Back from the assembly-line customer. They need a small six-axis robot arm with an electric two-finger gripper, to take parts off a conveyor, turn them before a camera and drop them in a box. We'd build 1,500 a year.

**Work**
- Payload 2 kg, tool included, with its centre of mass up to 100 mm ahead of the tool face and 40 mm off the tool's axis. Reach to the wrist centre 504 mm.
- The conveyor lies 120 mm below the table top. Picks are up to 400 mm out from the waist axis, tool pointing down.
- A quarter turn of the waist at full stretch in 1 s. The waist must turn 200° each way, the forearm roll 180° each way.
- Return to a taught point within 0.05 mm.
- The gripper takes parts 8 to 20 mm wide, up to 0.15 kg.
- If power fails, the gripper keeps its part and the arm doesn't sink.

**Fits**
- The tables have four M8 threads on a 135 mm square. Low cable ducts leave 180 mm across for the foot; behind it is free.
- The cell roof is 1.2 m above the table.
- Tool face to ISO 9409-1-31.5-4-M5. They'll also fit tools of their own, so the forearm needs four air ports for 4 mm tube, and four inputs and four outputs at 24 V.
- It runs from our existing cabinet: 200 V, 550 W, one power cable and one signal cable at the back of the base.
- Two people lift it into place: 22 kg at most with the gripper.
- Dry indoor hall, IP30.

**Our side**
We build automation equipment. Any mould must open in one straight line, without slides. Assembly is by bench fitters with hand tools.

**Design reasoning**

**What 2 kg at full stretch asks of six joints**

I estimate the links at 3.6 kg (upper arm), 2.3 kg (elbow), 2.2 kg (forearm) and 0.6 kg (wrist). With the arm level and the load at its limit:

- J2 shoulder: (3.6 × 0.115 + 2.3 × 0.23 + 2.2 × 0.41 + 0.6 × 0.53 + 2 × 0.68) × 9.81 = 35 N m.
- J3 elbow: (2.2 × 0.18 + 0.6 × 0.30 + 2 × 0.45) × 9.81 = 14.5 N m.
- J4 roll and J5 pitch: 2 × 9.81 × 0.175 = 3.4 N m, and 0.2 for the wrist itself.
- J6: 2 × 9.81 × 0.04 = 0.8 N m.
- J1 waist lifts nothing. A quarter turn in 1 s takes 4 × 1.57 / 1² = 6.3 rad/s², which on about 1.65 kg m², and 0.5 for the drive's own spinning parts, is 13.5 N m, with a peak of 180°/s.

**Link lengths**

The upper arm is 230 mm. The forearm is 270 mm, offset 50 mm at the elbow: 230 + √(270² + 50²) = 504.6 mm. The offset lets the J4 motor lie between the elbow's reducer and its bearing, with the cables from the hollow roll shaft passing above it. The shoulder axis is 295 mm above the table.

**Where motors and cables go**

| Question | Chosen | Rejected | Why it loses |
|---|---|---|---|
| J2 and J3 motors | Beside the joint, belt under a side cover | In line with the reducer | J2 would reach 58 + 7 + 92 = 157 mm from the centre plane; belted, the cover ends at 85 mm |
| Wrist motors | Both in the forearm; J6 through a bevel pair | J6 motor behind the flange | 54 mm more wrist raises J5's load to about 4.8 of 5 N m, and wires cross J5 |
| Reducers | Strain wave | Planetary | One arc minute of play is 0.2 mm at 0.68 m |
| Main harness at the waist | Through a hollow reducer | Round the outside | 480° round a 158 mm base needs 660 mm of slack |
| Large links | Gravity die castings with sand cores | Pressure die castings | The links are closed hollows, and sand cores don't survive pressure casting |

J2, J3 and J5 are forks: reducer in one cheek, ball bearing opposite. At J2 and J3 the harness passes through the bearing's journal, bore 54 mm.

**Drives, axis by axis**

With one joint moving at its top speed, no motor turns faster than 6,000 rpm.

| Axis | Needed, N m | Motor and total ratio | Rated / peak, N m | Speed |
|---|---|---|---|---|
| J1 | 13.5 | 150 W, 117:1 | 22 / 54 | 300°/s |
| J2 | 35 | 100 W, 240:1 | 44 / 90 | 150°/s |
| J3 | 14.5 | 80 W, 120:1 | 21 / 44 | 300°/s |
| J4 | 3.6 | 80 W, 80:1 | 6.5 / 18 | 450°/s |
| J5 | 3.6 | 40 W, 80:1 | 5 / 8.3 | 450°/s |
| J6 | 0.8 | 30 W, 50:1 | 3 / 8 | 720°/s |

J1's belt is the hardest worked. Its reducer takes 54 / (51 × 0.8) + 0.56 of drag = 1.88 N m at peak, or 86 N at a pitch radius of 22 mm. A 6 mm belt of the high-power grade bears 90 N. That is close, so the assumed 80 % and the drag must be measured, and J1's peak lowered if they prove worse. The other belts are plain.

The J4 shaft, 35 mm outside and 19 mm inside, carries the whole forearm. At J3's peak of 44 N m it sees about 13 MPa through its ring of screw holes.

**Stopping axes that turn past half a circle**

J1 turns ±240° and J4 ±200°, so a fixed pin against a fixed block would stop them short. A pin instead pushes a sliding key along an arc onto a rubber cushion. At peak torque J1's 8 mm pin bears 54 / 0.065 = 830 N. J2, J3 and J5 land on urethane buffers. J6 has no stop, as no internal wire passes it.

**The gripper**

A servo gear motor turns an 18-tooth pinion between two racks, so both fingers move together on a ball guide. Its 0.15 N m on a 4.5 mm radius gives 33 N; the current limit holds each finger to 15 N. With pad friction of 0.5, two pads hold 15 N against a part's weight of 1.5 N. The gap runs from 5 to 24 mm.

**What each piece is made of**

| Pieces | Material | Process, and what it asks |
|---|---|---|
| Base, shoulder, upper arm, elbow, neck, forearm, wrist housing | A356 | Gravity die cast, machined; draft, 1.5 mm stock, openings for core prints |
| Side, elbow and forearm covers | ABS | Injection moulded; walls 2 to 2.5 mm, no undercuts |
| Motor cover | PC-ABS V0 | Injection moulded; slanting insert holes drilled afterwards |
| Motor plates | S235 | Laser-cut; slots tension the belts |
| Bottom plate, battery lid; brackets | DC01 | Laser-cut; brackets bent and powder coated |
| Upper arm lid | 5052-H32 | Laser-cut |
| Pulleys, wrist cap; gripper adapter and stem | 6061-T6 | Turned, then milled |
| Gripper body, guide, fingers | 6061-T6 | Milled from bar |
| Cartridge | 7075-T6 | Turned |
| Journals, shafts, pinion; rack | C45 | Turned; rack milled |
| Tool flange | 303 stainless | Turned, drilled |
| Gripper cover, keeper plate | 304 stainless | Laser-cut; cover bent |
| Bevel gears | 42CrMo4 | Metal injection moulded, teeth hardened |
| Stop keys | 450 HB wear steel | Laser-cut |
| Cushions, finger pads | NBR | Die-cut |
| Cable sleeves | Acetal | Moulded |
| Battery board for the encoders | FR4 | Etched, then fitted with its parts |

Motors, reducers, belts, bearings, buffers, ball guide and connectors are bought.

**Harness and air**

The harness coils loosely round J1 and J4, so that its wires bend more than they twist. Sleeves keep it off the fast hollow shafts; their narrowest bores are 22 and 15 mm. It parts at plugs under the upper arm's lid, so the forearm half can be changed alone. The gripper's cable runs outside and unplugs at an M8 coupling.

**Building and servicing it**

The joints' dowels go into bare pieces on the press, so their press force never crosses a reducer's bearing. Assembly then runs from base to wrist. At J2 and J3 the link goes in first, then the reducer through one cheek, the journal through the other, and last motor and belt. The harness is laid before the bottom plate and covers close. A 3 mm gauge pin sets each axis's origin.

**Check against the brief**

- Payload: met on rated torque at every axis up to half its top speed, on estimated link masses. Above that the rated torque falls, and at top speed J2, J3 and J5 need their short-time peak.
- Reach: met, 504.6 mm. Low pick: met; with the tool down the wrist reaches √(504.6² − 144²) = 484 mm.
- Travel: met, ±240° and ±200°.
- Quarter turn: met by calculation, 13.5 N m of the 15 N m or so that the drive still gives continuously at 180°/s.
- 0.05 mm return: to be tested.
- Part width and mass: met, 5 to 24 mm and 0.15 kg.
- Power failure: the gripper's brake keeps the part. J2, J3 and J5 have brakes; J4 and J6 don't, so a bent wrist may swing round. Not met: J6 must get a braked motor, and J4 a small spring-applied brake on its belt pulley, where 3.6 / 50 = 0.07 N m holds it; room beside the pulley has to be worked out. A braked J4 motor would end 30 + 32 = 62 mm behind the elbow's axis, and the upper arm's fork leaves 53. The signal socket is full, so both brakes must share J5's wires, whose branches have to be worked out too, and the cabinet's output must be checked for 3 × 0.3 = 0.9 A.
- Foot: met, 160 mm; the gripper's lead, drawn beside it, goes with the third cable below. Roof: met, 295 + 504.6 + 70 + 201 = 1,071 mm.
- Tool face: met, four M5 on 31.5 mm, pilot 40, recess 20 and dowel hole 5 mm. Table bolts: met, four 9 mm holes on the 135 mm square. Forearm ports: met, four fittings for 4 mm tube, and a socket with four inputs and four outputs at 24 V.
- Two cables: missed. The arm itself needs only those two, but the gripper has a third of its own. It must plug into the forearm's 24 V port instead, with a servo that the port's outputs switch; that leaves it preset openings only. The plug, and a loop of lead that lets J5 and J6 turn fully, have to be worked out.
- Mass: met, 19.7 kg, or about 20 with the added brakes.
- 550 W: met, with a cap in the controller. Motors 480 W, five brakes 36 W, gripper or hand 12 W and encoders 3 W make 531 W, and the motors lose more than the other 19 W. So the controller holds what the six motors draw together, losses included, to 490 W: 490 + 36 + 12 + 3 = 541 W. What that costs in cycle time is to be tested.
- IP30: clip holes are 2.4 mm against a 2.5 mm probe; to be tested whole.
- Straight-opening moulds: met for the covers, cable sleeves and bevel gears, whose side and slanting holes are drilled afterwards. Not yet shown for the castings: the founder must lay out sand cores for the fork gaps and the base's side niches.
- Hand tools: met, with hex keys, torque drivers, socket wrenches, soldering irons and a bench press.

The J1 and J4 stops bear peak drive torque but not a crash at top speed, after which pin, key and cushion need inspection. They must be sized to stop the loaded arm from top speed, which at J1 means ½ × (1.65 + 0.5) × 5.24² = about 30 J besides the drive's push, the 0.5 kg m² being the drive's own spinning parts as felt at the waist; longer cushions may cost some spare travel. The buffers of J2, J3 and J5 need the same sum, and larger ones if it fails.

One weak spot stays open: the gripper's outside lead, as drawn, bends tighter than I'd like, most of all near ±240° of J1, so it is a wearing part. The new lead from the forearm's port won't cross J1, but its loop at J5 and J6 must be given a wide enough bend. Pitching J5 turns J6 by a fiftieth as much, which the controller cancels by running J6's motor along.

The model that follows doesn't yet have the brakes of J4 and J6, the gripper's switched servo, its lead from the forearm's port or the stronger stops, and the arm can't be released without them.

design.py (build123d, millimetres) builds the pieces and their assembly, and ends with product, the parts list, where each made piece names the folder of its shop programs. Its other words: bodies: what moves as one, the first standing still; joins: how the copies of a body hold; joints: a tree, each at 0 in the pose drawn; stops: copies that meet at the end of a range; couples: gears, screws, belts and cables; followers: pushed along until they touch; order: each copy with the way it comes from, and how far; show: about six seconds of the product at work; stands: false if it is held, hung or bolted down; mounted: what a wall, door or bench holds; pushed: stays until it is moved on; yearly: how many are made in a year; spec: the ratings, loads, sizes and flows of such a product; drives: what moves each axis; tools: tool points with their payload; unit: two parts of one bought reducer or screw; harnesses: wires and cables with their ends, holds and runs, cut to length. Part 1 of 5:

FILE: design.py
"""Six-axis industrial arm, 2 kg payload, 504 mm reach, with an electric two-finger gripper.

Each link has its own frame: the origin on its joint, the link reaching toward -x, the belts on +y, the harness on -y.
"""
import math
from dataclasses import dataclass, replace
from functools import cache

from build123d import *


# ---------------------------------------------------------------- skeleton
SHOULDER_HEIGHT, UPPER_ARM, ELBOW_OFFSET, FOREARM, WRIST = 295, 230, 50, 270, 70
POSE = {"J1": 4, "J2": 79, "J3": 64, "J4": 0, "J5": 37, "J6": 0}  # from the arm standing straight up
TRAVEL = {"J1": (-240, 240), "J2": (-120, 120), "J3": (0, 160), "J4": (-200, 200), "J5": (-120, 120), "J6": (-360, 360)}
OVERRUN = 2  # degrees from the end of a travel to its hard stop
GRIPPER_L = 201
PITCHES = [math.radians(a) for a in (POSE["J2"], POSE["J2"] + POSE["J3"])]
# The fingertips reach down to the conveyor, at z = 0; the table that the base is bolted to lies this much higher.
TABLE = GRIPPER_L + WRIST - FOREARM * math.cos(PITCHES[1]) - ELBOW_OFFSET * math.sin(PITCHES[1]) - UPPER_ARM * math.cos(PITCHES[0]) - SHOULDER_HEIGHT
SHOULDER = Pos(0, 0, TABLE)
BASE = SHOULDER * Rot(0, 0, -POSE["J1"])
UPPER = SHOULDER * Pos(0, 0, SHOULDER_HEIGHT) * Rot(0, 90 - POSE["J2"], 0)
ELBOW = UPPER * Pos(-UPPER_ARM, 0, 0) * Rot(0, -POSE["J3"], 0)
FORE = ELBOW * Pos(0, 0, ELBOW_OFFSET)
HAND = FORE * Pos(-FOREARM, 0, 0) * Rot(0, 90 - POSE["J5"], 0)  # the tool points to -z

# ---------------------------------------------------------------- shop standards
DRAFT, SLIGHT_DRAFT, STOCK, PRINT = 1, 0.6, 1.5, 12  # degrees; machining stock; length of core prints
CAST_WALL, CAST_FILLET, COVER_WALL, THIN_WALL = 4, 3, 2.5, 2
LEAD_IN, PILOT_PLAY, JOINT_GAP = 0.5, 0.04, 1
SEAT_GRIP, SHAFT_PLAY, FLOAT = 0.025, 0.02, 0.5  # the reducer locates each link; the bearing opposite is pressed (N6) on a shoulder and floats on its journal (g6)
PIN_GRIP, STOP_PIN_GRIP = 0.01, 0.02  # a hole that grips an m6 pin is reamed this much under size
ORIGIN_PIN, MARK_SIZE, MARK_DEPTH, MARK_INSET = 3, 4, 0.4, 3.5
WRIST_PIN = (2.5, 6, 2)  # the small dowel: diameter, length, and how far it stands proud
CAP_PIN = (2.5, 10, 6)  # passes the flange of the J6 reducer and clocks the wrist cap too, which has the origin hole
PITCH = {2: 0.4, 2.5: 0.45, 3: 0.5, 4: 0.7, 5: 0.8, 8: 1.25}
CLEARANCE = {2: 2.4, 2.5: 2.9, 3: 3.4, 4: 4.5, 5: 5.5, 8: 9}
COUNTERBORE = {2.5: 5, 3: 6.2, 4: 8, 5: 9.5}
CAP_HEAD = {2: 3.8, 2.5: 4.5, 3: 5.5, 4: 7, 5: 8.5, 8: 13}
BUTTON_HEAD = {2.5: (4.7, 1.4), 3: (5.7, 1.65), 4: (7.6, 2.2)}
WIDE_WASHER = {2.5: (2.7, 8, 0.8), 4: (4.3, 12, 1)}  # DIN 9021: bore, outside, thickness
HEX_KEY = {2: 1.5, 2.5: 2, 3: 2.5, 4: 3, 5: 4, 8: 6}
CAP, BUTTON, SUNK, GRUB = "ISO4762", "ISO7380", "ISO10642", "ISO4026"
CENTRE, HERE, FLIP = ((0, 0),), Location(), Rot(180, 0, 0)
ON, BELOW = (Align.CENTER, Align.CENTER, Align.MIN), (Align.CENTER, Align.CENTER, Align.MAX)


# ---------------------------------------------------------------- places, patterns and outlines
def flank(y, x=0, z=0, turn=0):
    """On a side face of a link, z outward, x turned up from the link's x."""
    u, v = polar(1, turn)
    return Plane((x, y, z), (u, 0, v), (0, math.copysign(1, y), 0)).location


def front(x, z=0):
    """On a face that looks along -x; its x is the link's -y, its y is up."""
    return Plane((x, 0, z), (0, -1, 0), (-1, 0, 0)).location


def back(x, z=0):
    """On a face that looks along +x; its x is the link's y, its y is up."""
    return Plane((x, 0, z), (0, 1, 0), (1, 0, 0)).location


def top(z, x=0):
    return Pos(x, 0, z)


def under(z, x=0):
    return Pos(x, 0, z) * FLIP


def polar(r, angle, about=(0, 0)):
    return about[0] + r * math.cos(math.radians(angle)), about[1] + r * math.sin(math.radians(angle))


def bolt_circle(d, count, start=0):
    return tuple(polar(d / 2, start + 360 * k / count) for k in range(count))


def pair(x, y):
    return (x, -y), (x, y)


def oblong(x0, x1, y0, y1, r):
    """The corner circles of a rounded rectangle."""
    return (x0 + r, y0 + r, r), (x1 - r, y0 + r, r), (x1 - r, y1 - r, r), (x0 + r, y1 - r, r)


def centred(x, y, r):
    return oblong(-x / 2, x / 2, -y / 2, y / 2, r)


def hull(circles):
    """Those of the circles that a taut line round them touches, counter-clockwise."""
    return tuple(dict.fromkeys(max(circles, key=lambda c: c[0] * u + c[1] * v + c[2]) for u, v in bolt_circle(2, 360, 0.5)))


def outline(circles, inset=0):
    """The face within a taut line round circles (x, y, r), taken counter-clockwise; a negative r is a hollow corner."""
    rounds = [(Vector(x, y), r - inset) for x, y, r in circles]
    if len(rounds) == 1:
        return Face(Wire.make_circle(rounds[0][1], Plane(rounds[0][0])))
    steps = list(zip(rounds, rounds[1:] + rounds[:1]))
    normals = [(b - a).normalized().rotate(Axis.Z, -math.degrees(math.acos((ra - rb) / (b - a).length))) for (a, ra), (b, rb) in steps]
    edges = []
    for ((a, ra), (b, rb)), n, following in zip(steps, normals, normals[1:] + normals[:1]):
        edges += [Edge.make_line(a + n * ra, b + n * rb), Edge.make_tangent_arc(b + n * rb, n.rotate(Axis.Z, 90), b + following * rb)]
    return Face(Wire(edges))


@cache
def puck(circles, height, edge=0, inset=0, slope=DRAFT):
    """An outline raised with draft, its top edge rounded."""
    with BuildPart() as body:
        extrude(outline(circles, inset), height, dir=(0, 0, 1))
        if slope:
            draft(body.faces().sort_by(Axis.Z)[1:-1], Plane.XY, slope)
        if edge:
            fillet(body.faces().sort_by(Axis.Z)[-1].edges(), edge)
    return body.part


@cache
def limb(circles, half, edge=0, inset=0, slope=DRAFT):
    """A side view (x, z) raised to both sides of the parting plane y = 0."""
    with BuildPart() as body:
        add(Plane.XZ.location * puck(circles, half, edge, inset, slope))
        mirror(about=Plane.XZ)
    return body.part


def lean(height):
    return height * math.tan(math.radians(DRAFT))


def pad(at, circles, z0, z1, mode=Mode.ADD, inset=0):
    """Feature: an outline, straight from z0 to z1 in the frame at."""
    extrude(at * Pos(0, 0, z0) * outline(circles, inset), z1 - z0, dir=Plane(at).z_dir, mode=mode)


def rod(at, d, z0, z1, spots=CENTRE, mode=Mode.ADD):
    """Feature: cylinders from z0 to z1 in the frame at."""
    with Locations(*[at * Pos(x, y, z0) for x, y in spots]):
        Cylinder(d / 2, z1 - z0, align=ON, mode=mode)


def hole(at, d, z0, z1, spots=CENTRE):
    rod(at, d, z0, z1, spots, Mode.SUBTRACT)


def cone(at, d0, d1, z0, z1, spots=CENTRE, mode=Mode.ADD):
    with Locations(*[at * Pos(x, y, z0) for x, y in spots]):
        Cone(d0 / 2, d1 / 2, z1 - z0, align=ON, mode=mode)


def arc_slot(r, start, end, width):
    return SlotArc(Edge.make_three_point_arc(*[polar(r, angle) for angle in (start, (start + end) / 2, end)]), width)


def double_d(d, flats):
    """A circle with two flats, square to x."""
    with BuildSketch(mode=Mode.PRIVATE) as section:
        Circle(d / 2)
        Rectangle(flats, d, mode=Mode.INTERSECT)
    return section.face()


def keyed_hole(d, flats, z0, z1, spots):
    """Feature: the cut-out for a jam-nut socket, whose two flats keep it from turning."""
    extrude([Pos(x, y, z0) * double_d(d + 0.4, flats + 0.2) for x, y in spots], z1 - z0, dir=(0, 0, 1), mode=Mode.SUBTRACT)


def turned(*corners):
    """Feature: a section of corners (diameter, z) or (diameter, z, chamfer), revolved about z."""
    plain, points = [Vector(c[0] / 2, 0, c[1]) for c in corners], []
    for k, (corner, p) in enumerate(zip(corners, plain)):
        points += [p + (plain[n % len(plain)] - p).normalized() * corner[2] for n in (k - 1, k + 1)] if corner[2:] else [p]
    revolve(Face(Wire.make_polygon(points)), Axis.Z)


# ---------------------------------------------------------------- machined features
@dataclass(frozen=True)
class Cut:
    """Round holes from the face z = 0 of at: drill, tap, ream, bore (H7, with a lead-in), sink (flat floor) or countersink."""
    what: str
    how: str
    at: Location
    d: float
    depth: float
    spots: tuple = CENTRE
    through: bool = False
    fine: float = 0  # the pitch of a fine thread

    @property
    def pilot_depth(self):
        return self.depth + 2 * PITCH[self.d]


@dataclass(frozen=True)
class Facing:
    """A face at z = 0 of at: all that stands on it within the outline, up to rise, is milled away."""
    what: str
    at: Location
    circles: tuple
    rise: float = 2 * STOCK


def spot_face(what, at, d, spots=CENTRE, rise=STOCK):
    return Cut(what, "sink", at * Pos(0, 0, rise), d, rise, spots)


def origin_hole(at, depth, through=False):
    """With an axis at zero, a gauge pin passes this hole in one link into that in the next."""
    return Cut("origin hole", "ream", at, ORIGIN_PIN, depth, through=through)


def origin_mark(at):
    """An engraved triangle that points along x."""
    return Facing("origin mark", at * top(-MARK_DEPTH), tuple((x, y, 0.6) for x, y in bolt_circle(MARK_SIZE, 3)), 1)


def machine(features):
    """Feature: takes each of the cuts and facings off the piece."""
    for f in features:
        if isinstance(f, Facing):
            pad(f.at, f.circles, 0, f.rise, Mode.SUBTRACT)
        elif f.how == "countersink":
            cone(f.at, f.d - 2 * f.depth, f.d, -f.depth, 0, f.spots, Mode.SUBTRACT)
        else:
            hole(f.at, f.d, -f.depth, 0, f.spots)
            if f.how == "tap" and not f.through:
                hole(f.at, f.d - PITCH[f.d], -f.pilot_depth, -f.depth, f.spots)
            if f.how == "bore":
                cone(f.at, f.d, f.d + 2 * LEAD_IN, -LEAD_IN, 0, f.spots, Mode.SUBTRACT)


@dataclass(frozen=True)
class Screws:
    """A screwed joint: a piece of thickness grip lies on the face z = 0 of at; wall is given where the thread runs through."""
    what: str
    at: Location
    spots: tuple
    d: float
    length: float
    grip: float
    wall: float = 0
    kind: str = CAP

    def on(self, place, **changes):
        return replace(self, at=place * self.at, **changes)

    @property
    def tapped(self):
        return Cut(self.what, "tap", self.at, self.d, self.wall or self.length - self.grip + 2 * PITCH[self.d], self.spots, bool(self.wall))

    def holes(self, sunk=0):
        """Clearance holes in the clamped piece, counterbored by sunk."""
        head = self.at * Pos(0, 0, self.grip)
        well = [spot_face(self.what, head, COUNTERBORE[self.d], self.spots, sunk)] if sunk else []
        mouth = [Cut(self.what, "countersink", head, 2.3 * self.d, 0.65 * self.d, self.spots)] if self.kind == SUNK else []
        return [*well, Cut(self.what, "drill", head, CLEARANCE[self.d], self.grip, self.spots, True), *mouth]

    @property
    def holes_from_the_seat(self):
        return Cut(self.what, "drill", self.at * FLIP, CLEARANCE[self.d], self.grip, tuple((x, -y) for x, y in self.spots), True)

    @property
    def places(self):
        return [self.at * Pos(x, y, self.grip) for x, y in self.spots]


EARTH_LUG, SPRING_WASHER, EARTH_SEAT = 0.8, 0.5, 10.5


def earth_screw(at, wall=0):
    """Clamps only a ring terminal, whose wire leaves along x, on a bare machined face."""
    return Screws("earth", at, CENTRE, 4, 6, EARTH_LUG + SPRING_WASHER, wall)


@dataclass(frozen=True)
class Dowel:
    """Clocks a screwed joint: it is pressed into the face z = 0 of at, and the other piece slips over it."""
    at: Location
    d: float = 3
    length: float = 8
    proud: float = 3
    web: float = 0  # given where the seat runs through

    def on(self, place):
        return replace(self, at=place * self.at)

    def through(self, web):
        """In a web too thin for a blind seat; the pin never stands out behind it."""
        return replace(self, web=web, proud=max(self.proud, self.length - web))

    @property
    def seat(self):
        return Cut("dowel", "ream", self.at, self.d - PIN_GRIP, self.web or self.length - self.proud, through=bool(self.web))

    @property
    def seat_from_behind(self):
        return replace(self.seat, at=self.at * under(-self.web))

    def hole(self, wall=0):
        return Cut("dowel hole", "ream", self.at * FLIP, self.d, wall or self.proud + 0.5, through=bool(wall))

    def hole_from_behind(self, wall):
        return Cut("dowel hole", "ream", self.at * top(wall), self.d, wall, through=True)


@dataclass(frozen=True)
class TurnStop:
    """For an axis that turns more than once round: a hardened pin runs in a ring groove in the face z = 0 of at,
    and pushes a key along an arc of twice the depth onto a rubber cushion."""
    axis: str
    at: Location
    r: float
    pin: float
    pin_l: float
    deep: float
    key: float  # degrees
    cushion: float = 30  # degrees

    @property
    def way(self):
        return self.pin + 0.6

    @property
    def swing(self):
        """How far the key goes each way."""
        return TRAVEL[self.axis][1] + OVERRUN - 180 + math.degrees(math.asin(self.pin / 2 / self.r)) + self.key / 2

    @property
    def end(self):
        """The angle of the arc's end."""
        return self.swing + self.key / 2 + math.degrees(math.asin(self.way / 2 / self.r)) + self.cushion

    @property
    def floor(self):
        return self.at * top(-2 * self.deep)

    @property
    def cushions(self):
        return [self.floor * Rot(0, 0, side * (self.end - self.cushion / 2)) for side in (-1, 1)]

    @property
    def pin_at(self):
        return self.at * top(0.5 - self.deep, -self.r)

    def pin_seat(self, place=HERE):
        return Cut("stop pin", "ream", place * self.at * under(JOINT_GAP, -self.r), self.pin - STOP_PIN_GRIP, self.pin_l + 0.5 - self.deep - JOINT_GAP)


def stop_grooves(stop):
    """Feature: the ways of a turn stop's pin and key."""
    with BuildSketch(Plane(stop.at)) as ring_groove:
        Circle(stop.r + stop.way / 2)
        Circle(stop.r - stop.way / 2, mode=Mode.SUBTRACT)
    extrude(ring_groove.sketch, -stop.deep, mode=Mode.SUBTRACT)
    with BuildSketch(Plane(stop.at)) as arc:
        arc_slot(stop.r, -stop.end, stop.end, stop.way)
    extrude(arc.sketch, -2 * stop.deep, mode=Mode.SUBTRACT)


# ---------------------------------------------------------------- drive units
@dataclass(frozen=True)
class Motor:
    """Servo motor: flange face on z = 0, shaft toward +z, its two sockets on the +x side or on the tail."""
    name: str
    square: float
    length: float
    grams: float
    brake: bool = False
    tail: bool = False
    pilot: float = 30
    pcd: float = 46
    screw: float = 3
    shaft: float = 8
    socket: float = 47  # from the flange to the encoder's socket, where that is on the side

    @property
    def sockets(self):
        """Power, then encoder: z out of the mouth, x along the row of pins."""
        if self.tail:
            return [Pos(0, side * self.square / 5, -self.length) * FLIP for side in (-1, 1)]
        return [back(self.square / 2, -z) for z in (self.socket - 13.5, self.socket)]


@dataclass(frozen=True)
class Reducer:
    """Sealed strain wave unit: the flange stands on z = 0, the output face lies at z = -length."""
    name: str
    size: float  # the flexspline's diameter in tenths of an inch
    ratio: float
    grams: float
    flange: tuple  # diameter, thickness, bolt circle, bolts, thread
    body: float
    length: float
    nose: tuple  # diameter and height of the boss on the flange
    output: tuple  # diameter, bolt circle, bolts, thread
    spigot: tuple  # diameter and height of the output's pilot
    shaft: tuple  # diameter, and z of its free end unless a pulley with an end screw sets that
    bore: float = 0
    square: float = 0  # across the flats of a square flange
    by_nose: bool = False

    @property
    def seal(self):
        """Diameter and z of the O-ring's groove, on the pilot that sits in the casting."""
        return (self.nose[0], self.flange[1] + 1.6) if self.by_nose else (self.body, -2.5)

    def flange_screws(self, what, at, length, **more):
        _, thick, pcd, count, d = self.flange
        return Screws(what, at, bolt_circle(pcd, count, 180 / count), d, length, more.pop("grip", thick), **more)

    def output_screws(self, what, at, length, grip, **more):
        _, pcd, count, d = self.output
        return Screws(what, at * under(-self.length), bolt_circle(pcd, count, 180 / count), d, length, grip, **more)

    @property
    def flange_dowel(self):
        face = under(self.flange[1]) if self.by_nose else HERE
        return Dowel(Pos(*polar(20.5, 30)) * face, *(CAP_PIN if self.by_nose else WRIST_PIN)) if self.square else Dowel(Pos(self.flange[2] / 2, 0) * face)

    @property
    def output_dowel(self):
        """It stands in the mating piece and slips into the output, so no press force passes the cross roller bearing."""
        return Dowel(top(-self.length, 8.5), *WRIST_PIN) if self.square else Dowel(top(-self.length, self.output[1] / 2))


@dataclass(frozen=True)
class Pulley:
    """For HTD 3M belts: teeth from z = 0 up, one flange below, which on a driven pulley faces the other way than the motor's.
    On a solid shaft it has a D bore, and a sunk end screw clamps it against the shaft's shoulder."""
    teeth: int
    bore: float
    width: float
    screw: float = 0  # thread of the end screw
    driven: bool = True

    @property
    def pitch_r(self):
        return self.teeth * BELT_PITCH / math.tau

    @property
    def r(self):
        return round(self.pitch_r - BELT_CORD, 2)

    @property
    def seat(self):
        """The face on the shaft's shoulder; z runs toward the shaft's end."""
        return under(self.width) if self.driven else top(-PULLEY_FLANGE)

    @property
    def web(self):
        """From the shoulder to the end screw's washer."""
        return self.width + PULLEY_FLANGE - WIDE_WASHER[self.screw][2] - BUTTON_HEAD[self.screw][1]

    @property
    def end_screw(self):
        """In the frame of the seat."""
        return Screws("end screw", top(self.web - NIP), CENTRE, self.screw, max(6, 2 * self.screw), NIP + WIDE_WASHER[self.screw][2], kind=BUTTON)


BELT_PITCH, BELT_CORD, BELT_BACK = 3, 0.38, 1.2  # HTD 3M
HIGH_POWER_BELT = "glass cord, high-power grade with fibre-filled teeth, 15 N of pull for each mm"  # runs in the same grooves
GROOVE_ROOT, GROOVE_DEPTH, GROOVE_FLARE, GROOVE_TIP = 0.91, 1.28, 12, 0.3  # HTD 3M: radius, depth, degrees a flank, tip radius
PULLEY_FLANGE, PULLEY_RIM, SHAFT_FLAT, SHAFT_COLLAR = 1, 1.8, 0.5, 3
NIP = 0.3  # a clamped piece stands this much proud of what lies beside it


@dataclass(frozen=True)
class Stage:
    """A belt stage in the frame at: the driven axis is z, the motor's flange lies on z = 0, the belt's middle at lift."""
    at: Location
    motor: Motor
    small: Pulley
    large: Pulley
    belt: float
    toward: float = 0
    turn: float = 0
    lift: float = 11.5
    width: float = 6
    grade: str = "glass cord"

    @property
    def centres(self):
        a, b = self.large.pitch_r, self.small.pitch_r
        straight = self.belt - math.pi * (a + b)
        return (straight + math.sqrt(straight**2 - 8 * (a - b) ** 2)) / 4

    @property
    def motor_at(self):
        return self.at * Pos(*polar(self.centres, self.toward)) * Rot(0, 0, self.turn)

    @property
    def small_at(self):
        return self.motor_at * top(self.lift - self.small.width / 2)

    @property
    def large_at(self):
        return self.at * under(self.lift + self.large.width / 2)


@dataclass(frozen=True)
class Plate:
    """A motor's steel plate, in the motor's frame; its slots lie along the belt."""
    stage: Stage
    slots: tuple
    thick: float = 3
    screw: float = 4

    @property
    def motor_screws(self):
        m = self.stage.motor
        return Screws("motor", HERE, bolt_circle(m.pcd, 4, 45), m.screw, 2 * self.thick + 2, self.thick, kind=CAP if self.screw == 4 else BUTTON)

    def screws(self, what, wall=0, face=HERE):
        return Screws(what, self.stage.motor_at * face, self.slots, self.screw, 4 * self.screw - 6, self.thick, wall, CAP if self.screw == 4 else BUTTON)


SERVO = "AC servo motor 200 V {} W, {} N m rated to 3000 rpm, 6000 rpm at most, {} mm flange, absolute encoder with buffer capacitor{}"
MOTORS = {
    "J1": Motor(SERVO.format(150, 0.48, 40, ""), 40, 72, 530),
    "J2": Motor(SERVO.format(100, 0.32, 40, ", 24 V brake"), 40, 92, 680, brake=True, tail=True),
    "J3": Motor(SERVO.format(80, 0.255, 40, ", 24 V brake"), 40, 84, 600, brake=True, socket=61),
    "J4": Motor(SERVO.format(80, 0.255, 40, ""), 40, 52, 370, tail=True),
    "J5": Motor(SERVO.format(40, 0.127, 28, ", 24 V brake"), 28, 68, 270, brake=True, pilot=20, pcd=32, screw=2.5, shaft=5, socket=41),
    "J6": Motor(SERVO.format(30, 0.095, 28, ""), 28, 54, 190, pilot=20, pcd=32, screw=2.5, shaft=5, socket=41),
}
WAVE = "strain wave reducer size {}, greased and sealed for life, with cross roller bearing and {}"
REDUCERS = {
    "J1": Reducer(WAVE.format("25-50", "hollow shaft"), 25, 51, 1900, (110, 16, 102, 8, 4), 86, 24, (90, 3), (82, 72, 8, 5), (58, 4), (38, -45.75), bore=29, by_nose=True),
    "J2": Reducer(WAVE.format("20-100", "input shaft"), 20, -100, 950, (93, 5, 82, 8, 4), 72, 28, (50, 2), (58, 48, 8, 5), (24, 3), (10, 0)),
    "J3": Reducer(WAVE.format("17-50", "input shaft"), 17, -50, 620, (79, 4, 71, 8, 3), 63, 24, (44, 3), (54, 44, 8, 4), (24, 3), (10, 0)),
    "J4": Reducer(WAVE.format("17-50 in a slim housing made to order", "hollow shaft in bearings with non-contact seals"), 17, -50, 650, (72, 6, 64, 6, 3), 56, 28, (42, 7), (52, 44, 6, 3), (28, 2), (24, 29), bore=19, by_nose=True),
    "J5": Reducer(WAVE.format("11-100 flat", "input shaft"), 11, -100, 150, (52, 2.5, 44, 4, 3), 36, 17, (20, 1), (24, 14, 6, 3), (8, 2), (5, 0), square=40),
    "J6": Reducer(WAVE.format("11-50", "input shaft"), 11, -50, 190, (52, 2.5, 44, 4, 2.5), 36, 15.5, (26, 14), (24, 12.5, 4, 3), (0, 0), (5, 38), square=40, by_nose=True),
}
PULLEYS = {
    "Motor pulley": Pulley(20, 8, 7.5, 4, driven=False), "J1 pulley": Pulley(46, 29, 7.5), "Arm pulley": Pulley(48, 10, 7.5, 4), "J4 pulley": Pulley(32, 24, 7.5),
    "Wrist pulley": Pulley(20, 5, 5, 2.5, driven=False), "J5 pulley": Pulley(16, 5, 5, 2.5), "J6 pulley": Pulley(20, 5, 5, 2.5),
}
BEARINGS = {"6712": (60, 75, 7, 60), "6807": (35, 47, 7, 28), "6707": (35, 44, 5, 15), "695": (5, 13, 4, 2.4)}  # bore, outside, width, grams
RED1, RED2, RED3, RED4, RED5, RED6 = REDUCERS.values()
BIG, MID, SLIM, TINY = BEARINGS.values()
JOURNAL_FLANGE, JOURNAL_T, JOURNAL_PCD, JOURNAL_PILOT, JOURNAL_BORE, JOURNAL_WEB = 82, 3, 74, 63, 54, 5
JOURNAL_SCREWS = Screws("journal", HERE, bolt_circle(JOURNAL_PCD, 4, 45), 3, 8, JOURNAL_T, JOURNAL_WEB)
ANCHOR_T, ANCHOR_W, ANCHOR_FOOT, ANCHOR_LEG, LONG_ANCHOR_LEG, ANCHOR_BACK = 1.5, 16, 4, 16, 38, 9.5  # the leg's outer face stands ANCHOR_BACK from the screws
ANCHOR_SCREWS = Screws("anchor", HERE, pair(0, 4), 3, 6, ANCHOR_T, kind=BUTTON)
SLOT_TRAVEL, CORD = 2, 1

# ---------------------------------------------------------------- base
FOOT, FOOT_T, FOOT_HOLES, FOOT_CORNER = 160, 14, 135, 13
DRUM_R, RING_R, RING_H, WAIST = 75, 79, 30, 164
BOX_X, BOX_HALF, BOX_H = 82, 57, 158
NICHE = oblong(40, 73, FOOT_T, 80, CAST_FILLET)  # room for a key on the rear bolts
NICHE_Y = 51
BASE_WALL, DRUM_WALL, SILL = 6, 10, 13
DECK, DECK_T, BASE_MOUTH, BASE_THROAT, BASE_LIP = 56, 12, 124, 116, 17
BASE_DOOR = oblong(-38, 38, SILL + 2, 146, 6)
BASE_RIBS, RIB_T = range(60, 360, 60), 6  # under the deck
BOTTOM_D, BOTTOM_T, BOTTOM_RECESS = 144, 4, 6
J1_AT = top(DECK + DECK_T + RED1.length)
J1 = Stage(under(DECK), MOTORS["J1"], PULLEYS["Motor pulley"], PULLEYS["J1 pulley"], 258, grade=HIGH_POWER_BELT)
J1_PLATE = Plate(J1, pair(-30, 26))
FOOT_BOLTS = bolt_circle(FOOT_HOLES * math.sqrt(2), 4, 45)  # four M8 on a 135 square
J1_DECK_SCREWS = RED1.output_screws("J1 flexspline", J1_AT, 20, DECK_T)
J1_OUTPUT_DOWEL = RED1.output_dowel
J1_PLATE_SCREWS = J1_PLATE.screws("J1 plate", DECK_T + 1)
BOTTOM_SCREWS = Screws("bottom plate", under(BOTTOM_RECESS), bolt_circle(134, 4, 45), 3, 8, BOTTOM_T, kind=BUTTON)
HOOD_EARS = {(-49, 77): 180, (49, 77): 0, (-24, 10): -90, (24, 10): -90}  # each screw and the way its groove opens
HOOD_EAR_T, HOOD_BUSH, HOOD_WASHER = 3, (3.2, 5), (3.2, 7, 0.5)  # the screws tighten on steel bushes, which spare the plastic
HOOD_SCREWS = Screws("motor cover", back(BOX_X), tuple(HOOD_EARS), 3, 10, HOOD_EAR_T + HOOD_WASHER[2])
BASE_EARTH = earth_screw(back(BOX_X, 120) * Pos(-43.5, 0) * Rot(0, 0, -90), BASE_WALL + 2)
J1_STOP = TurnStop("J1", top(WAIST), 65, 8, 24, 6, 24)
J1_ORIGIN_Z, MARK_Z, DIMPLE_Z = 141, WAIST - MARK_INSET, 72
J1_ORIGIN = flank(DRUM_R - lean(J1_ORIGIN_Z), 0, J1_ORIGIN_Z)
ORIGIN_SCREW = Screws("origin screw", J1_ORIGIN * top(-0.3), CENTRE, 4, 4, 0, kind=GRUB)  # shuts the origin hole
BASE_CUTS = [
    Facing("mounting face", under(0), oblong(-95, 95, -95, 95, 5)),
    Facing("waist rim", top(WAIST), ((0, 0, 90),)),
    Facing("rear face", back(BOX_X), oblong(-70, 70, -10, 170, 5), 3 * STOCK),
    Cut("bottom plate recess", "sink", under(0), BOTTOM_D + 1, BOTTOM_RECESS),
    Cut("foot bolts", "drill", under(0), CLEARANCE[8], FOOT_T, FOOT_BOLTS, True),
    Cut("locating holes 6 H7", "ream", under(0), 6, FOOT_T, pair(-49, 72), True),
    spot_face("J1 seat", top(DECK + DECK_T), RED1.body + 4),
    Cut("J1 pilot", "bore", top(DECK + DECK_T), RED1.spigot[0], DECK_T, through=True),
    spot_face("J1 screw heads", under(DECK), RED1.body),
    spot_face("J1 plate seat", J1_PLATE_SCREWS.at, 12.5, J1_PLATE.slots),
    Cut("cable clip", "tap", top(BOX_H), 3, 3, pair(70, 47)),
    *J1_DECK_SCREWS.holes(), J1_PLATE_SCREWS.tapped, BOTTOM_SCREWS.tapped, HOOD_SCREWS.tapped, BASE_EARTH.tapped,
    J1_OUTPUT_DOWEL.on(J1_AT).seat,
    Cut("origin hole", "tap", J1_ORIGIN * top(0.1), ORIGIN_SCREW.d, 5.5), origin_hole(J1_ORIGIN, 15, True),
    origin_mark(flank(lean(MARK_Z) - DRUM_R, 0, MARK_Z, 90)),
    Cut("dimple", "drill", Rot(0, 0, -20) * flank(lean(DIMPLE_Z) - DRUM_R, 0, DIMPLE_Z), 1.8, 1.5),
]


@cache
def base_skin():
    drum = top(-STOCK) * Rot(0, 0, 180) * puck(((0, 0, DRUM_R),), WAIST + 2 * STOCK)
    with BuildPart() as skin:
        add(top(-STOCK) * puck(oblong(0, BOX_X + STOCK + lean(BOX_H), -BOX_HALF, BOX_HALF, 5), BOX_H + STOCK, 1.5))
        add(drum)
        fillet([e for e in skin.edges(Select.NEW) if e.center().Z > 0], CAST_FILLET)
        for side in (-1, 1):
            pad(Pos(0, side * (NICHE_Y + 10), 0) * Plane.XZ.location, NICHE, -10, 10, Mode.SUBTRACT)
        add(drum)
        add(top(-STOCK) * puck(centred(FOOT, FOOT, FOOT_CORNER), FOOT_T + STOCK, 1))
        add(top(-STOCK) * puck(((0, 0, RING_R),), RING_H + STOCK, CAST_FILLET))
    return skin.part


@cache
def base_room():
    inner = 2 * (DRUM_R - DRUM_WALL)
    motor_x, notch = J1.centres, J1.motor.square / 2 + SLOT_TRAVEL
    with BuildPart() as room:
        cone(HERE, inner - 2 * lean(SILL), inner - 2 * lean(WAIST), SILL, WAIST - BASE_LIP)
        pad(HERE, oblong(0, BOX_X - BASE_WALL - 2, -NICHE_Y + CAST_WALL, NICHE_Y - CAST_WALL, 1), SILL, WAIST - BASE_LIP)
        pad(J1_ORIGIN, ((0, 0, 5), (0, -8, 5)), -16, 0, Mode.SUBTRACT)
        pad(HERE, ((0, 0, FOOT),), DECK + 1, DECK + DECK_T + 1, Mode.SUBTRACT)  # the deck that carries J1
        hole(HERE, RED1.body - 2, DECK - 1, DECK + 1)
        for angle in BASE_RIBS:
            pad(Rot(0, 0, angle) * Plane.XZ.location, ((47, DECK + 2, 2), (DRUM_R - 5, SILL + 4, 2), (DRUM_R - 5, DECK + 2, 2)), -RIB_T / 2, RIB_T / 2, Mode.SUBTRACT)
        hole(J1_PLATE_SCREWS.at, 12, -1, 1, J1_PLATE.slots)
        pad(HERE, oblong(motor_x - notch, BOX_X, -notch, notch, CAST_FILLET), DECK, DECK + DECK_T + 2)
        rod(HERE, BASE_MOUTH, -PRINT, SILL)
        rod(HERE, BASE_THROAT, J1_ORIGIN_Z - 6, WAIST + PRINT)
        pad(back(BOX_X), BASE_DOOR, -BASE_WALL - 3, PRINT)
    return room.part


def casting(skin, room, cuts):
    with BuildPart() as piece:
        add(skin)
        add(room, mode=Mode.SUBTRACT)
        machine(cuts)
    return piece.part


def make_base():
    with BuildPart() as base:
        add(casting(base_skin(), base_room(), BASE_CUTS))
        stop_grooves(J1_STOP)
    return base.part


# The dark motor cover, in a frame on the base's rear face: x across, y up, z to the rear.
HOOD_HALF, HOOD_LOW, HOOD_DEPTH, HOOD_BROW, HOOD_SLOPE, HOOD_WALL = 54, 5, 66, 4, 38, 3
LID_AT = Pos(0, BOX_H, HOOD_BROW) * Rot(HOOD_SLOPE - 90, 0, 0) * Pos(0, -39)
LID_W, LID_L, LID_T, LID_LEDGE = 100, 70, 1.5, 4
LID_SCREWS = Screws("battery lid", HERE, pair(-45.5, 29) + pair(45.5, 29), 3, 6, LID_T, kind=BUTTON)
SOCKET_SPOTS, SOCKET_THREAD, SOCKET_FLATS = ((-24, 72), (24, 72)), 25, 23.4
AIR_SPOTS, AIR_THREAD = tuple((y, 30) for y in (-36, -12, 12, 36)), 8
GROOVE_R = 4
BOARD_W, BOARD_L, BOARD_T, BOARD_STAND = 78, 52, 1.6, 6
BATTERY_HATCH = centred(BOARD_W + 3, BOARD_L + 3, 3)
HATCH_MOUTH = oblong(-BOARD_W / 2 - 2, BOARD_W / 2 + 2, -BOARD_L / 2 - 7.3, BOARD_L / 2 + 1.5, 3)
BOARD_SCREWS = Screws("board", HERE, pair(-35, 22) + pair(35, 22), 3, 5, BOARD_T, kind=BUTTON)
LID_PIN, LID_PIN_L, LID_PIN_SPOTS = 2, 6, ((-45.5, 0), (45.5, 0))  # they keep the unscrewed lid from sliding down its slope
HOOD_CUTS = [Cut("inserts", "drill", LID_AT, 4, LID_LEDGE, LID_SCREWS.spots, True), Cut("lid pins", "drill", LID_AT, LID_PIN, LID_LEDGE, LID_PIN_SPOTS, True)]


@cache
def hood_form(wall=0):
    """The motor cover's outside, or with wall the room in it."""
    with BuildPart() as form:
        add(puck(oblong(-HOOD_HALF, HOOD_HALF, HOOD_LOW, BOX_H, 6), HOOD_DEPTH - wall, 4 - wall, wall))
        split(bisect_by=Plane(LID_AT * top(-LID_LEDGE if wall else 0)), keep=Keep.BOTTOM)
        for (x, y), angle in HOOD_EARS.items():
            groove = puck(((0, 0, GROOVE_R + lean(HOOD_DEPTH) + wall), (20, 0, GROOVE_R + 3 + wall)), HOOD_DEPTH)
            add(Pos(x, y, HOOD_DEPTH + HOOD_EAR_T - wall) * Rot(0, 0, angle) * FLIP * groove, mode=Mode.SUBTRACT)
    return form.part


def make_motor_cover():
    with BuildPart() as cover:
        add(hood_form())
        add(hood_form(HOOD_WALL), mode=Mode.SUBTRACT)
        loft([LID_AT * top(-LID_LEDGE) * outline(BATTERY_HATCH), LID_AT * outline(HATCH_MOUTH)], mode=Mode.SUBTRACT)
        keyed_hole(SOCKET_THREAD, SOCKET_FLATS, HOOD_DEPTH - HOOD_WALL, HOOD_DEPTH, SOCKET_SPOTS)
        hole(HERE, AIR_THREAD + 0.4, HOOD_DEPTH - HOOD_WALL, HOOD_DEPTH, AIR_SPOTS)
        hole(HERE, HOOD_BUSH[1] + 0.2, 0, HOOD_EAR_T, HOOD_SCREWS.spots)
        machine(HOOD_CUTS)
    return cover.part


# ---------------------------------------------------------------- shoulder
ARM_HALF = 50
TURRET_R, TURRET_FLOOR = 72, WAIST + JOINT_GAP
TURRET_WALL, STEM_R, STEM_BORE, J2_ORIGIN_R = 6, 56, 96, 46
STEM_Z = DECK + DECK_T + RED1.length + RED1.flange[1]  # the shoulder's stem stands on the J1 reducer
CHEEK_IN, CHEEK_FLOOR, CHEEK_OUT = ARM_HALF + JOINT_GAP, 58, 74
NEAR_EGG = ((0, 0, 62), (73, 0, 42))  # x points down from J2
FAR_EGG = ((0, 0, 58), (77, 0, 50))  # wider for the J2 motor
CHEEK_RIB, CHEEK_CROWN = oblong(-50, -36, 200, 258, 4), oblong(-17, 17, 56, 63, 2)  # on the near cheek: a rib down its front, a flat on its top
RIDGE, ROOF_FRONT, ROOF_REAR = (-9, 235), 20, 33  # the roof between the cheeks, and its two slopes
NEAR_CHEEK, FAR_CHEEK = flank(-CHEEK_OUT, 0, SHOULDER_HEIGHT, -90), flank(CHEEK_OUT, 0, SHOULDER_HEIGHT, -90)
J2_AT = flank(CHEEK_FLOOR, 0, SHOULDER_HEIGHT, -90)
J2_JOURNAL = flank(-CHEEK_IN - JOURNAL_WEB, 0, SHOULDER_HEIGHT, -90)
J2 = Stage(J2_AT, MOTORS["J2"], PULLEYS["Motor pulley"], PULLEYS["Arm pulley"], 288, 4, ROOF_REAR, lift=14)
J2_PLATE = Plate(J2, ((-30, -15), (1, 33)))
J1_FLANGE_SCREWS = RED1.flange_screws("J1 circular spline", under(STEM_Z), 25)
J2_FLANGE_SCREWS = RED2.flange_screws("J2 circular spline", J2_AT, 12, wall=CHEEK_FLOOR - CHEEK_IN)
J2_PLATE_SCREWS = replace(J2_PLATE.screws("J2 plate", CHEEK_FLOOR - CHEEK_IN), length=8)
EGG_H, EGG_EDGE, CLIP_PITCH, CLIP_PAD, CLIP_PAD_H = 10, 7, 24, 5, 0.8
CLIP_HOLE = 2.4  # takes a 3 mm tapping screw, and keeps out the 2.5 mm probe of IP30
CLIP_HOLES = pair(0, CLIP_PITCH / 2)
EGG_PADS = (Pos(-50, 0), Pos(101, 0))
EGG_TOP_SCREWS = Screws("shoulder cover top", EGG_PADS[0], CLIP_HOLES, 2.5, 8, 3)
EGG_SCREW = Screws("shoulder cover", HERE, ((66, 29),), 3, 8, 3)
BELT_COVER_SCREWS = Screws("J2 belt cover", HERE, pair(-37, 36.5) + pair(45, 48), 3, 10, 5)
SHOULDER_ANCHOR = flank(-CHEEK_FLOOR, 0, SHOULDER_HEIGHT, -90) * Pos(54, -14) * Rot(0, 0, 90)
SHOULDER_EARTH = earth_screw(flank(-CHEEK_FLOOR, 15, 229, 90), CHEEK_FLOOR - CHEEK_IN)
CABLE_WINDOW = ((89, -12, 12), (99, 0, 11), (94, 13, 11))
SHOULDER_LUG = flank(-CHEEK_OUT + 2, 37, 188)
PAD_D, PAD_H, PAD_STUD, PAD_FLOOR = 14, 8, 5, 6  # each stop pad stands in a well that leaves it room to bulge
ROOF_AT = Pos(RIDGE[0], 0, RIDGE[1])
J2_STOPS = (ROOF_AT * Rot(0, -ROOF_FRONT, 0) * top(-1, -52), ROOF_AT * Rot(0, ROOF_REAR, 0) * Pos(66, 38, -4.2))  # the rear one meets the casting beside the arm's lid
ROOF_RELIEFS = pair(17, 26) + pair(73, 26)  # room for the heads of the arm lid's screws while the rear pad gives
SHOULDER_CUTS = [
    Facing("near cheek", NEAR_CHEEK, oblong(-80, 140, -80, 80, 5)),
    Facing("far cheek", FAR_CHEEK, oblong(-80, 140, -80, 80, 5)),
    Facing("stem face", under(STEM_Z), ((0, 0, 70),)),
    Cut("J1 pilot", "bore", under(STEM_Z), RED1.nose[0], RED1.nose[1] + 1),
    spot_face("J2 seat", J2_AT, RED2.flange[0] + 1),
    spot_face("J2 plate seat", J2_AT, 2 * FAR_EGG[1][2] - 9, (FAR_EGG[1][:2],)),
    Cut("J2 pilot", "bore", J2_AT, RED2.body, CHEEK_FLOOR - CHEEK_IN, through=True),
    spot_face("journal seat", J2_JOURNAL, JOURNAL_FLANGE + 1, rise=4),
    Cut("journal pilot", "bore", J2_JOURNAL, JOURNAL_PILOT, JOURNAL_WEB, through=True),
    spot_face("anchor seat", SHOULDER_ANCHOR, 24, ((3, 0),)),
    spot_face("earth seat", SHOULDER_EARTH.at, 19, ((3, 0),)), SHOULDER_EARTH.tapped,
    J1_FLANGE_SCREWS.tapped, J2_FLANGE_SCREWS.tapped, J2_PLATE_SCREWS.tapped, JOURNAL_SCREWS.on(J2_JOURNAL).tapped,
    EGG_TOP_SCREWS.on(NEAR_CHEEK).tapped, EGG_SCREW.on(NEAR_CHEEK).tapped, BELT_COVER_SCREWS.on(FAR_CHEEK).tapped,
    ANCHOR_SCREWS.on(SHOULDER_ANCHOR, wall=CHEEK_FLOOR - CHEEK_IN).tapped,
    Cut("transport brace", "tap", SHOULDER_LUG, 5, 8),
    J1_STOP.pin_seat(), RED1.flange_dowel.on(J1_AT).seat, RED2.flange_dowel.on(J2_AT).seat,
    origin_hole(flank(STEM_R, 0, J1_ORIGIN_Z), 5), origin_hole(flank(-CHEEK_FLOOR - 1, 0, SHOULDER_HEIGHT + J2_ORIGIN_R), CHEEK_FLOOR + 1 - CHEEK_IN, True),
    origin_mark(flank(-TURRET_R, 0, TURRET_FLOOR + MARK_INSET + 0.5, -90)),
    *[Cut("stop pad", "tap", at, 4, PAD_FLOOR, through=True) for at in J2_STOPS],
]


def roof(drop=0):
    """The side view of all that lies under the roof."""
    x, z = RIDGE
    with BuildSketch(Plane.XZ) as view:
        Polygon((x, z - drop), polar(120, 180 + ROOF_FRONT, (x, z - drop)), (x - 120, 0), (x + 120, 0), polar(120, -ROOF_REAR, (x, z - drop)), align=None)
        fillet(view.vertices().sort_by(Axis.Y)[-1], 12 - drop)
    return view.sketch


@cache
def shoulder_skin():
    under_roof = roof()
    with BuildPart() as turret:
        rod(HERE, 2 * TURRET_R, TURRET_FLOOR, SHOULDER_HEIGHT)
        extrude(under_roof, CHEEK_OUT, both=True, mode=Mode.INTERSECT)
        fillet([e for e in turret.edges() if e.geom_type != GeomType.LINE and e.center().Z > TURRET_FLOOR + 1], 4)
        add(limb(oblong(-FOOT, FOOT, TURRET_FLOOR, SHOULDER_HEIGHT, 1), CHEEK_OUT, 0, 0, SLIGHT_DRAFT), mode=Mode.INTERSECT)
        rod(HERE, 2 * STEM_R, STEM_Z - 2 * STOCK, TURRET_FLOOR + 2)
        add(limb(oblong(-FOOT, FOOT, STEM_Z - STOCK - 1, SHOULDER_HEIGHT, 1), CHEEK_OUT), mode=Mode.INTERSECT)
    with BuildPart() as skin:
        for egg, way in ((NEAR_EGG, -1), (FAR_EGG, 1)):
            add(flank(way * CHEEK_IN, 0, SHOULDER_HEIGHT, -90) * puck(egg, CHEEK_OUT - CHEEK_IN + STOCK, 0, -lean(CHEEK_OUT - CHEEK_IN)))
        add(turret.part)
        fillet([e for e in skin.edges(Select.NEW) if e.center().Y < -CHEEK_IN - 0.1], 2)
        add(SHOULDER_LUG * top(-20) * puck(((0, 0, 5.5), (-22, 0, 5)), 20, 1))
        for at in J2_STOPS:
            cone(at, PAD_D + 3, PAD_D + 8, 0, PAD_H, mode=Mode.SUBTRACT)
        cone(ROOF_AT * Rot(0, ROOF_REAR, 0), 8, 10, -1.5, 0, ROOF_RELIEFS, Mode.SUBTRACT)
        add(flank(-CHEEK_IN) * puck(CHEEK_RIB, 7, 2))
        add(flank(-CHEEK_IN, 0, SHOULDER_HEIGHT) * puck(CHEEK_CROWN, CHEEK_OUT - CHEEK_IN + STOCK))
    return skin.part


@cache
def shoulder_room():
    ceiling, pocket = roof(CAST_WALL + 0.5), CHEEK_FLOOR + 1 - CHEEK_OUT
    with BuildPart() as room:
        turned((0, STEM_Z - PRINT), (RED1.nose[0] - 3, STEM_Z - PRINT), (RED1.nose[0] - 3, STEM_Z + 12), (STEM_BORE, STEM_Z + 20), (STEM_BORE, TURRET_FLOOR + TURRET_WALL, 5), (2 * (TURRET_R - TURRET_WALL), TURRET_FLOOR + TURRET_WALL, 2), (2 * (TURRET_R - TURRET_WALL), SHOULDER_HEIGHT), (0, SHOULDER_HEIGHT))
        extrude(ceiling, CHEEK_IN + 0.5, both=True, mode=Mode.INTERSECT)
        for at in J2_STOPS:
            cone(at, PAD_D + 8, PAD_D + 18, -PAD_FLOOR, 2, mode=Mode.SUBTRACT)
        hole(J1_STOP.pin_at, J1_STOP.pin + 2 * CAST_WALL, 0, J1_STOP.pin_l + TURRET_WALL)
        for at, egg, bore in ((NEAR_CHEEK, NEAR_EGG, JOURNAL_PILOT), (FAR_CHEEK, FAR_EGG, RED2.body)):
            pad(at, egg, pocket, PRINT, inset=CAST_WALL)
            rod(at, bore - 2 * STOCK, CHEEK_IN - CHEEK_OUT - 1, 0)
        for screws in (EGG_TOP_SCREWS.on(NEAR_CHEEK), EGG_SCREW.on(NEAR_CHEEK), BELT_COVER_SCREWS.on(FAR_CHEEK)):
            for place in screws.places:  # bosses, tied to the rim
                p = place.position
                out = math.degrees(math.atan2(max(p.Z - SHOULDER_HEIGHT, 0), p.X))
                pad(flank(math.copysign(CHEEK_OUT, p.Y), p.X, p.Z, out), ((0, 0, 4), (12, 0, 4)), pocket, STOCK, Mode.SUBTRACT)
        pad(J2.motor_at, motor_window(J2.motor), -10, 2)
        pad(NEAR_CHEEK, CABLE_WINDOW, pocket - 10, 0)
    return room.part


def motor_window(motor):
    half = motor.square / 2 + 1.5
    return oblong(-half, half, -half, half, 6)


def make_shoulder():
    return casting(shoulder_skin(), shoulder_room(), SHOULDER_CUTS)


# ---------------------------------------------------------------- moulded covers: the rim lies on z = 0
def bosses(screws, height):
    """Feature of a cover's room: the plastic round each screw."""
    d = COUNTERBORE[screws.d] + 2.4
    cone(screws.at, d, d + 2 * lean(height), 0, height, screws.spots, Mode.SUBTRACT)


def screw_wells(screws, height):
    d = COUNTERBORE[screws.d]
    cone(screws.at, d, d + 2 * lean(height), screws.grip, screws.grip + height, screws.spots, Mode.SUBTRACT)
    cone(screws.at, CLEARANCE[screws.d] - 0.2, CLEARANCE[screws.d] - 0.2 + 2 * lean(screws.grip), 0, screws.grip, screws.spots, Mode.SUBTRACT)


def clip_pads(places, height):
    """Feature: low pads for the user's cable clips."""
    for at in places:
        add(at * top(height - 2) * puck(tuple((x, y, CLIP_PAD) for x, y in CLIP_HOLES), 2 + CLIP_PAD_H, 0.5, 0, 10))


DOME_D, DOME_TOP, DOME_H, PLUG_WELL, PLUG_DEPTH, PLUG_HOLE = 56, 36, 9, 15, 4, 6


@cache
def shoulder_cover_room():
    with BuildPart() as room:
        add(puck(NEAR_EGG, EGG_H - COVER_WALL, EGG_EDGE - COVER_WALL, COVER_WALL))
        cone(top(EGG_H - COVER_WALL), DOME_D - 2, DOME_TOP - 2, 0, DOME_H)
        cone(top(EGG_H + DOME_H - COVER_WALL), PLUG_WELL + 3, PLUG_WELL + 4, -PLUG_DEPTH, 0, mode=Mode.SUBTRACT)
        bosses(EGG_TOP_SCREWS, EGG_H)
        bosses(EGG_SCREW, EGG_H)
    return room.part

def make_shoulder_cover():
    with BuildPart() as cover:
        add(puck(NEAR_EGG, EGG_H, EGG_EDGE))
        cone(top(EGG_H), DOME_D, DOME_TOP, 0, DOME_H)
        fillet(cover.faces().sort_by(Axis.Z)[-1].edges(), 2)
        clip_pads(EGG_PADS, EGG_H)
        add(shoulder_cover_room(), mode=Mode.SUBTRACT)
        cone(top(EGG_H + DOME_H), PLUG_WELL - 1, PLUG_WELL, -PLUG_DEPTH, 0, mode=Mode.SUBTRACT)
        hole(HERE, PLUG_HOLE, 0, EGG_H + DOME_H)
        hole(EGG_PADS[1], CLIP_HOLE, 0, 2 * EGG_H, CLIP_HOLES)
        screw_wells(EGG_TOP_SCREWS, EGG_H)
        screw_wells(EGG_SCREW, EGG_H)
    return cover.part


@cache
def belt_cover_room():
    with BuildPart() as room:
        add(puck(FAR_EGG, EGG_H - COVER_WALL, EGG_EDGE - COVER_WALL, COVER_WALL))
        bosses(BELT_COVER_SCREWS, EGG_H)
    return room.part


def make_shoulder_belt_cover():
    with BuildPart() as cover:
        add(puck(FAR_EGG, EGG_H, EGG_EDGE))
        clip_pads(EGG_PADS[:1], EGG_H)
        add(belt_cover_room(), mode=Mode.SUBTRACT)
        hole(EGG_PADS[0], CLIP_HOLE, 0, 2 * EGG_H, CLIP_HOLES)
        screw_wells(BELT_COVER_SCREWS, EGG_H)
    return cover.part


# ---------------------------------------------------------------- upper arm
ELBOW_HALF, BOW, KNUCKLE_R, ARM_TOP, ARM_EDGE = 41, 16, 51, 56, 5  # BOW: the slant of the arm's outer half
FORK_IN, FORK_END = ELBOW_HALF + JOINT_GAP, 53
ARM_EGG = ((0, 0, 50), (81, 0, 33))
ARM_VIEW = ((0, 3, 51), (*polar(ARM_EGG[1][0], BOW, (-UPPER_ARM, 0)), 34), (-UPPER_ARM, 0, KNUCKLE_R), (-142, -25, -12))
ARM_SIDE = ARM_HALF - 1  # the cast side lies 1 under the machined pads
ARM_WALL = 7
J3_AT, ARM_NEAR = flank(ARM_HALF, -UPPER_ARM, 0, BOW), flank(-ARM_HALF, -UPPER_ARM, 0, BOW)
FORK_AT = ARM_NEAR * Rot(0, 0, -2)  # the fork's end leans clear of the elbow's cover while the buffers give
J3_JOURNAL = flank(-FORK_IN - JOURNAL_WEB, -UPPER_ARM, 0, BOW)
J3 = Stage(J3_AT, MOTORS["J3"], PULLEYS["Motor pulley"], PULLEYS["Arm pulley"], 261)
J3_PLATE = Plate(J3, ((-26, 0), (26, 0)))
ARM_CHEEK = ARM_HALF - FORK_IN
J2_OUTPUT_SCREWS = RED2.output_screws("J2 flexspline", flank(CHEEK_FLOOR), 12, 6)
J2_OUTPUT_DOWEL = RED2.output_dowel.through(J2_OUTPUT_SCREWS.grip)
J3_FLANGE_SCREWS = RED3.flange_screws("J3 circular spline", J3_AT, 10, wall=ARM_CHEEK)
J3_PLATE_SCREWS = J3_PLATE.screws("J3 plate")
ARM_COVER_H, ARM_COVER_EDGE = 21, 7
ARM_COVER_SCREWS = Screws("arm cover", HERE, ((-44.5, 0), *pair(88, 26)), 3, 20, 15)
ARM_PADS = (Pos(-28, 0), Pos(64, 26) * Rot(0, 0, 78), Pos(64, -26) * Rot(0, 0, -78))
ARM_WINDOW = ((68, -3, 11), (96, 0, 14))
ARM_ANCHOR = ARM_NEAR * Pos(68, 15) * Rot(0, 0, -90)
ARM_LID_AT, ARM_LID_L, ARM_LID_W = top(ARM_TOP - 3, -98), 126, 62
ARM_LID_SCREWS = Screws("arm lid", HERE, pair(-56, 26) + pair(0, 26) + pair(56, 26), 3, 6, LID_T, ARM_WALL, kind=BUTTON)
ARM_HATCH = oblong(-26, 54, -21, 21, 8)
ARM_LUG = flank(-ARM_HALF, -44, 46)
SHELF_AT, SHELF_W, SHELF_T = top(5, -90), 36, 5  # a cross rib under the hatch, which carries the plug bracket
TIE_BRIDGE = SHELF_AT * Pos(30, 25) * Rot(0, 0, 180)  # the harness is tied to it
PLUG_BRACKET_AT = SHELF_AT * Pos(0, -12) * Rot(0, 0, 90)
PLUG_BRACKET_SCREWS = replace(ANCHOR_SCREWS, what="plug bracket", spots=pair(0, 11), wall=SHELF_T)
ARM_EARTH = earth_screw(SHELF_AT * Pos(-8, 13, 1) * Rot(0, 0, 60), SHELF_T + 1)
CHEEK_EARTH = earth_screw(ARM_NEAR * Pos(64, -21), ARM_CHEEK)
DOG_ANGLE, DOG_HALF, DOG_R, DOG_W = 124, 9, 57.5, 10
J3_ORIGIN = (44.5, 150)  # radius and angle
# A dog on each flank of the elbow meets a screwed-in urethane buffer with its whole face at each end of the travel
J3_BUFFER_D, J3_BUFFER_H, J3_OVERRUNS = 8, 8, (-1, OVERRUN)
LUG_FACE = DOG_HALF + J3_BUFFER_H
J3_STOPS = [(flank(hand * FORK_IN, -UPPER_ARM, 0, DOG_ANGLE + end + more), -hand * math.copysign(1, more)) for hand in (-1, 1) for end, more in zip(TRAVEL["J3"], J3_OVERRUNS)]
J3_BUFFERS = [at * Pos(DOG_R, side * LUG_FACE) * Rot(-side * DRAFT, 0, 0) * top(ARM_CHEEK / 2) * Rot(side * 90, 0, 0) for at, side in J3_STOPS]
UPPER_ARM_CUTS = [
    *[Facing("cover seat", at, oblong(-70, 135, -70, 70, 5)) for at in (J3_AT, ARM_NEAR)],
    Facing("lid seat", ARM_LID_AT, centred(ARM_LID_L + 1, ARM_LID_W + 1, 6.5), 4),
    Cut("J2 cup", "sink", flank(ARM_HALF), RED2.body + 2, RED2.length - CHEEK_FLOOR + ARM_HALF),
    Cut("J2 pilot", "bore", flank(CHEEK_FLOOR - RED2.length), RED2.spigot[0], J2_OUTPUT_SCREWS.grip, through=True),
    spot_face("J2 screw heads", J2_OUTPUT_SCREWS.at * top(J2_OUTPUT_SCREWS.grip), RED2.output[0]),
    Cut("J2 bearing seat", "bore", flank(-ARM_SIDE), BIG[1] - SEAT_GRIP, BIG[2] - 1),
    Cut("J3 pilot", "bore", J3_AT, RED3.body, ARM_CHEEK, through=True),
    spot_face("journal seat", J3_JOURNAL, JOURNAL_FLANGE + 1, rise=JOURNAL_T),
    Cut("journal pilot", "bore", J3_JOURNAL, JOURNAL_PILOT, JOURNAL_WEB, through=True),
    J2_OUTPUT_SCREWS.holes_from_the_seat, J3_FLANGE_SCREWS.tapped, J3_PLATE_SCREWS.tapped, JOURNAL_SCREWS.on(J3_JOURNAL).tapped,
    *[ARM_COVER_SCREWS.on(at).tapped for at in (J3_AT, ARM_NEAR)],
    ARM_LID_SCREWS.on(ARM_LID_AT).tapped, ANCHOR_SCREWS.on(ARM_ANCHOR, wall=ARM_CHEEK).tapped,
    Cut("transport brace", "tap", ARM_LUG, 5, 8),
    *[Cut("buffer", "tap", at, 3, PAD_STUD + 1) for at in J3_BUFFERS],
    spot_face("earth seat", ARM_EARTH.at, EARTH_SEAT), replace(ARM_EARTH.tapped, what="shelf earth"), CHEEK_EARTH.tapped, PLUG_BRACKET_SCREWS.on(PLUG_BRACKET_AT).tapped,
    J2_OUTPUT_DOWEL.on(flank(CHEEK_FLOOR)).seat, RED3.flange_dowel.on(J3_AT).seat,
    origin_hole(flank(-ARM_SIDE, -J2_ORIGIN_R), 4), origin_hole(flank(-ARM_HALF, *polar(*J3_ORIGIN, (-UPPER_ARM, 0))), ARM_CHEEK, True),
]


@cache
def upper_arm_skin():
    with BuildPart() as skin:
        add(limb(ARM_VIEW, ARM_SIDE, ARM_EDGE))
        for at in (J3_AT, ARM_NEAR):
            add(at * top(-ARM_CHEEK + 1) * puck(ARM_EGG, ARM_CHEEK - 1 + STOCK))
        cone(ARM_LUG, 11, 10, -4, 0)
        pad(FORK_AT, oblong(-80, FORK_END, -80, 80, 5), -ARM_HALF - FORK_IN, -ARM_CHEEK, Mode.SUBTRACT)
        rod(J3_PLATE_SCREWS.at, 7.5, -ARM_CHEEK - 4, -1, J3_PLATE.slots[:1])
        for at, side in J3_STOPS:
            lug = ((KNUCKLE_R - 9, 2), (DOG_R + 2.5, 2), (DOG_R + 2.5, 8), (KNUCKLE_R - 24, 20))
            add(at * puck(hull([(x, side * (LUG_FACE + y), 2) for x, y in lug]), ARM_CHEEK + 1))
    return skin.part


@cache
def upper_arm_room():
    cup_floor = CHEEK_FLOOR - RED2.length
    with BuildPart() as room:
        add(limb(ARM_VIEW, ARM_SIDE - ARM_WALL, CAST_FILLET, ARM_WALL))
        pad(FORK_AT, oblong(-80, FORK_END + CAST_WALL - 0.5, -80, 80, 5), -2 * ARM_HALF, 0, Mode.SUBTRACT)
        pad(J3_AT, ARM_EGG, -ARM_CHEEK, 0, Mode.SUBTRACT)
        pad(ARM_NEAR, oblong(0, 96, -50, 50, 5), -ARM_CHEEK, 0, Mode.SUBTRACT)
        pad(ARM_LID_AT, centred(ARM_LID_L + 10, 2 * ARM_HALF, 6), -ARM_LID_SCREWS.wall, 4, Mode.SUBTRACT)
        hole(flank(cup_floor), RED2.body + 2 + 2 * CAST_WALL, -J2_OUTPUT_SCREWS.grip - 1, ARM_HALF)
        hole(flank(-ARM_HALF), BIG[1] + 2 * CAST_WALL, -BIG[2] - 3, 0)
        pad(ARM_LUG, ((0, 0, 5.5), (0, 8, 5.5)), -14, 0, Mode.SUBTRACT)
        hole(J3_PLATE_SCREWS.at, 8, -ARM_CHEEK - 4, 0, J3_PLATE.slots[1:])
        pad(SHELF_AT, centred(SHELF_W, 2 * ARM_HALF, 1), -SHELF_T, 0, Mode.SUBTRACT)
        hole(ARM_EARTH.at, EARTH_SEAT - 0.5, -2, 1)
        pad(TIE_BRIDGE, oblong(-13, 20, -25, 3, 5), -SHELF_T, 0, Mode.SUBTRACT)
        pad(TIE_BRIDGE, oblong(-8, 8, -15, -2, CAST_FILLET), -SHELF_T, 0)
        rod(flank(cup_floor), RED2.body + 2 - 2 * STOCK, STOCK, ARM_HALF - cup_floor + PRINT)
        rod(flank(cup_floor), RED2.spigot[0] - 2 * STOCK, -10, 2)
        rod(flank(-ARM_HALF), BIG[1] - 4, -BIG[2] - 4, PRINT)
        rod(J3_AT, RED3.body - 2 * STOCK, -ARM_CHEEK - 1, PRINT)
        rod(ARM_NEAR, JOURNAL_PILOT - 2 * STOCK, -ARM_CHEEK - 1, PRINT)
        pad(J3.motor_at, motor_window(J3.motor), -ARM_CHEEK - 1, PRINT)
        pad(ARM_NEAR, ARM_WINDOW, -ARM_CHEEK - 1, PRINT)
        pad(ARM_LID_AT, ARM_HATCH, -10, PRINT)
    return room.part
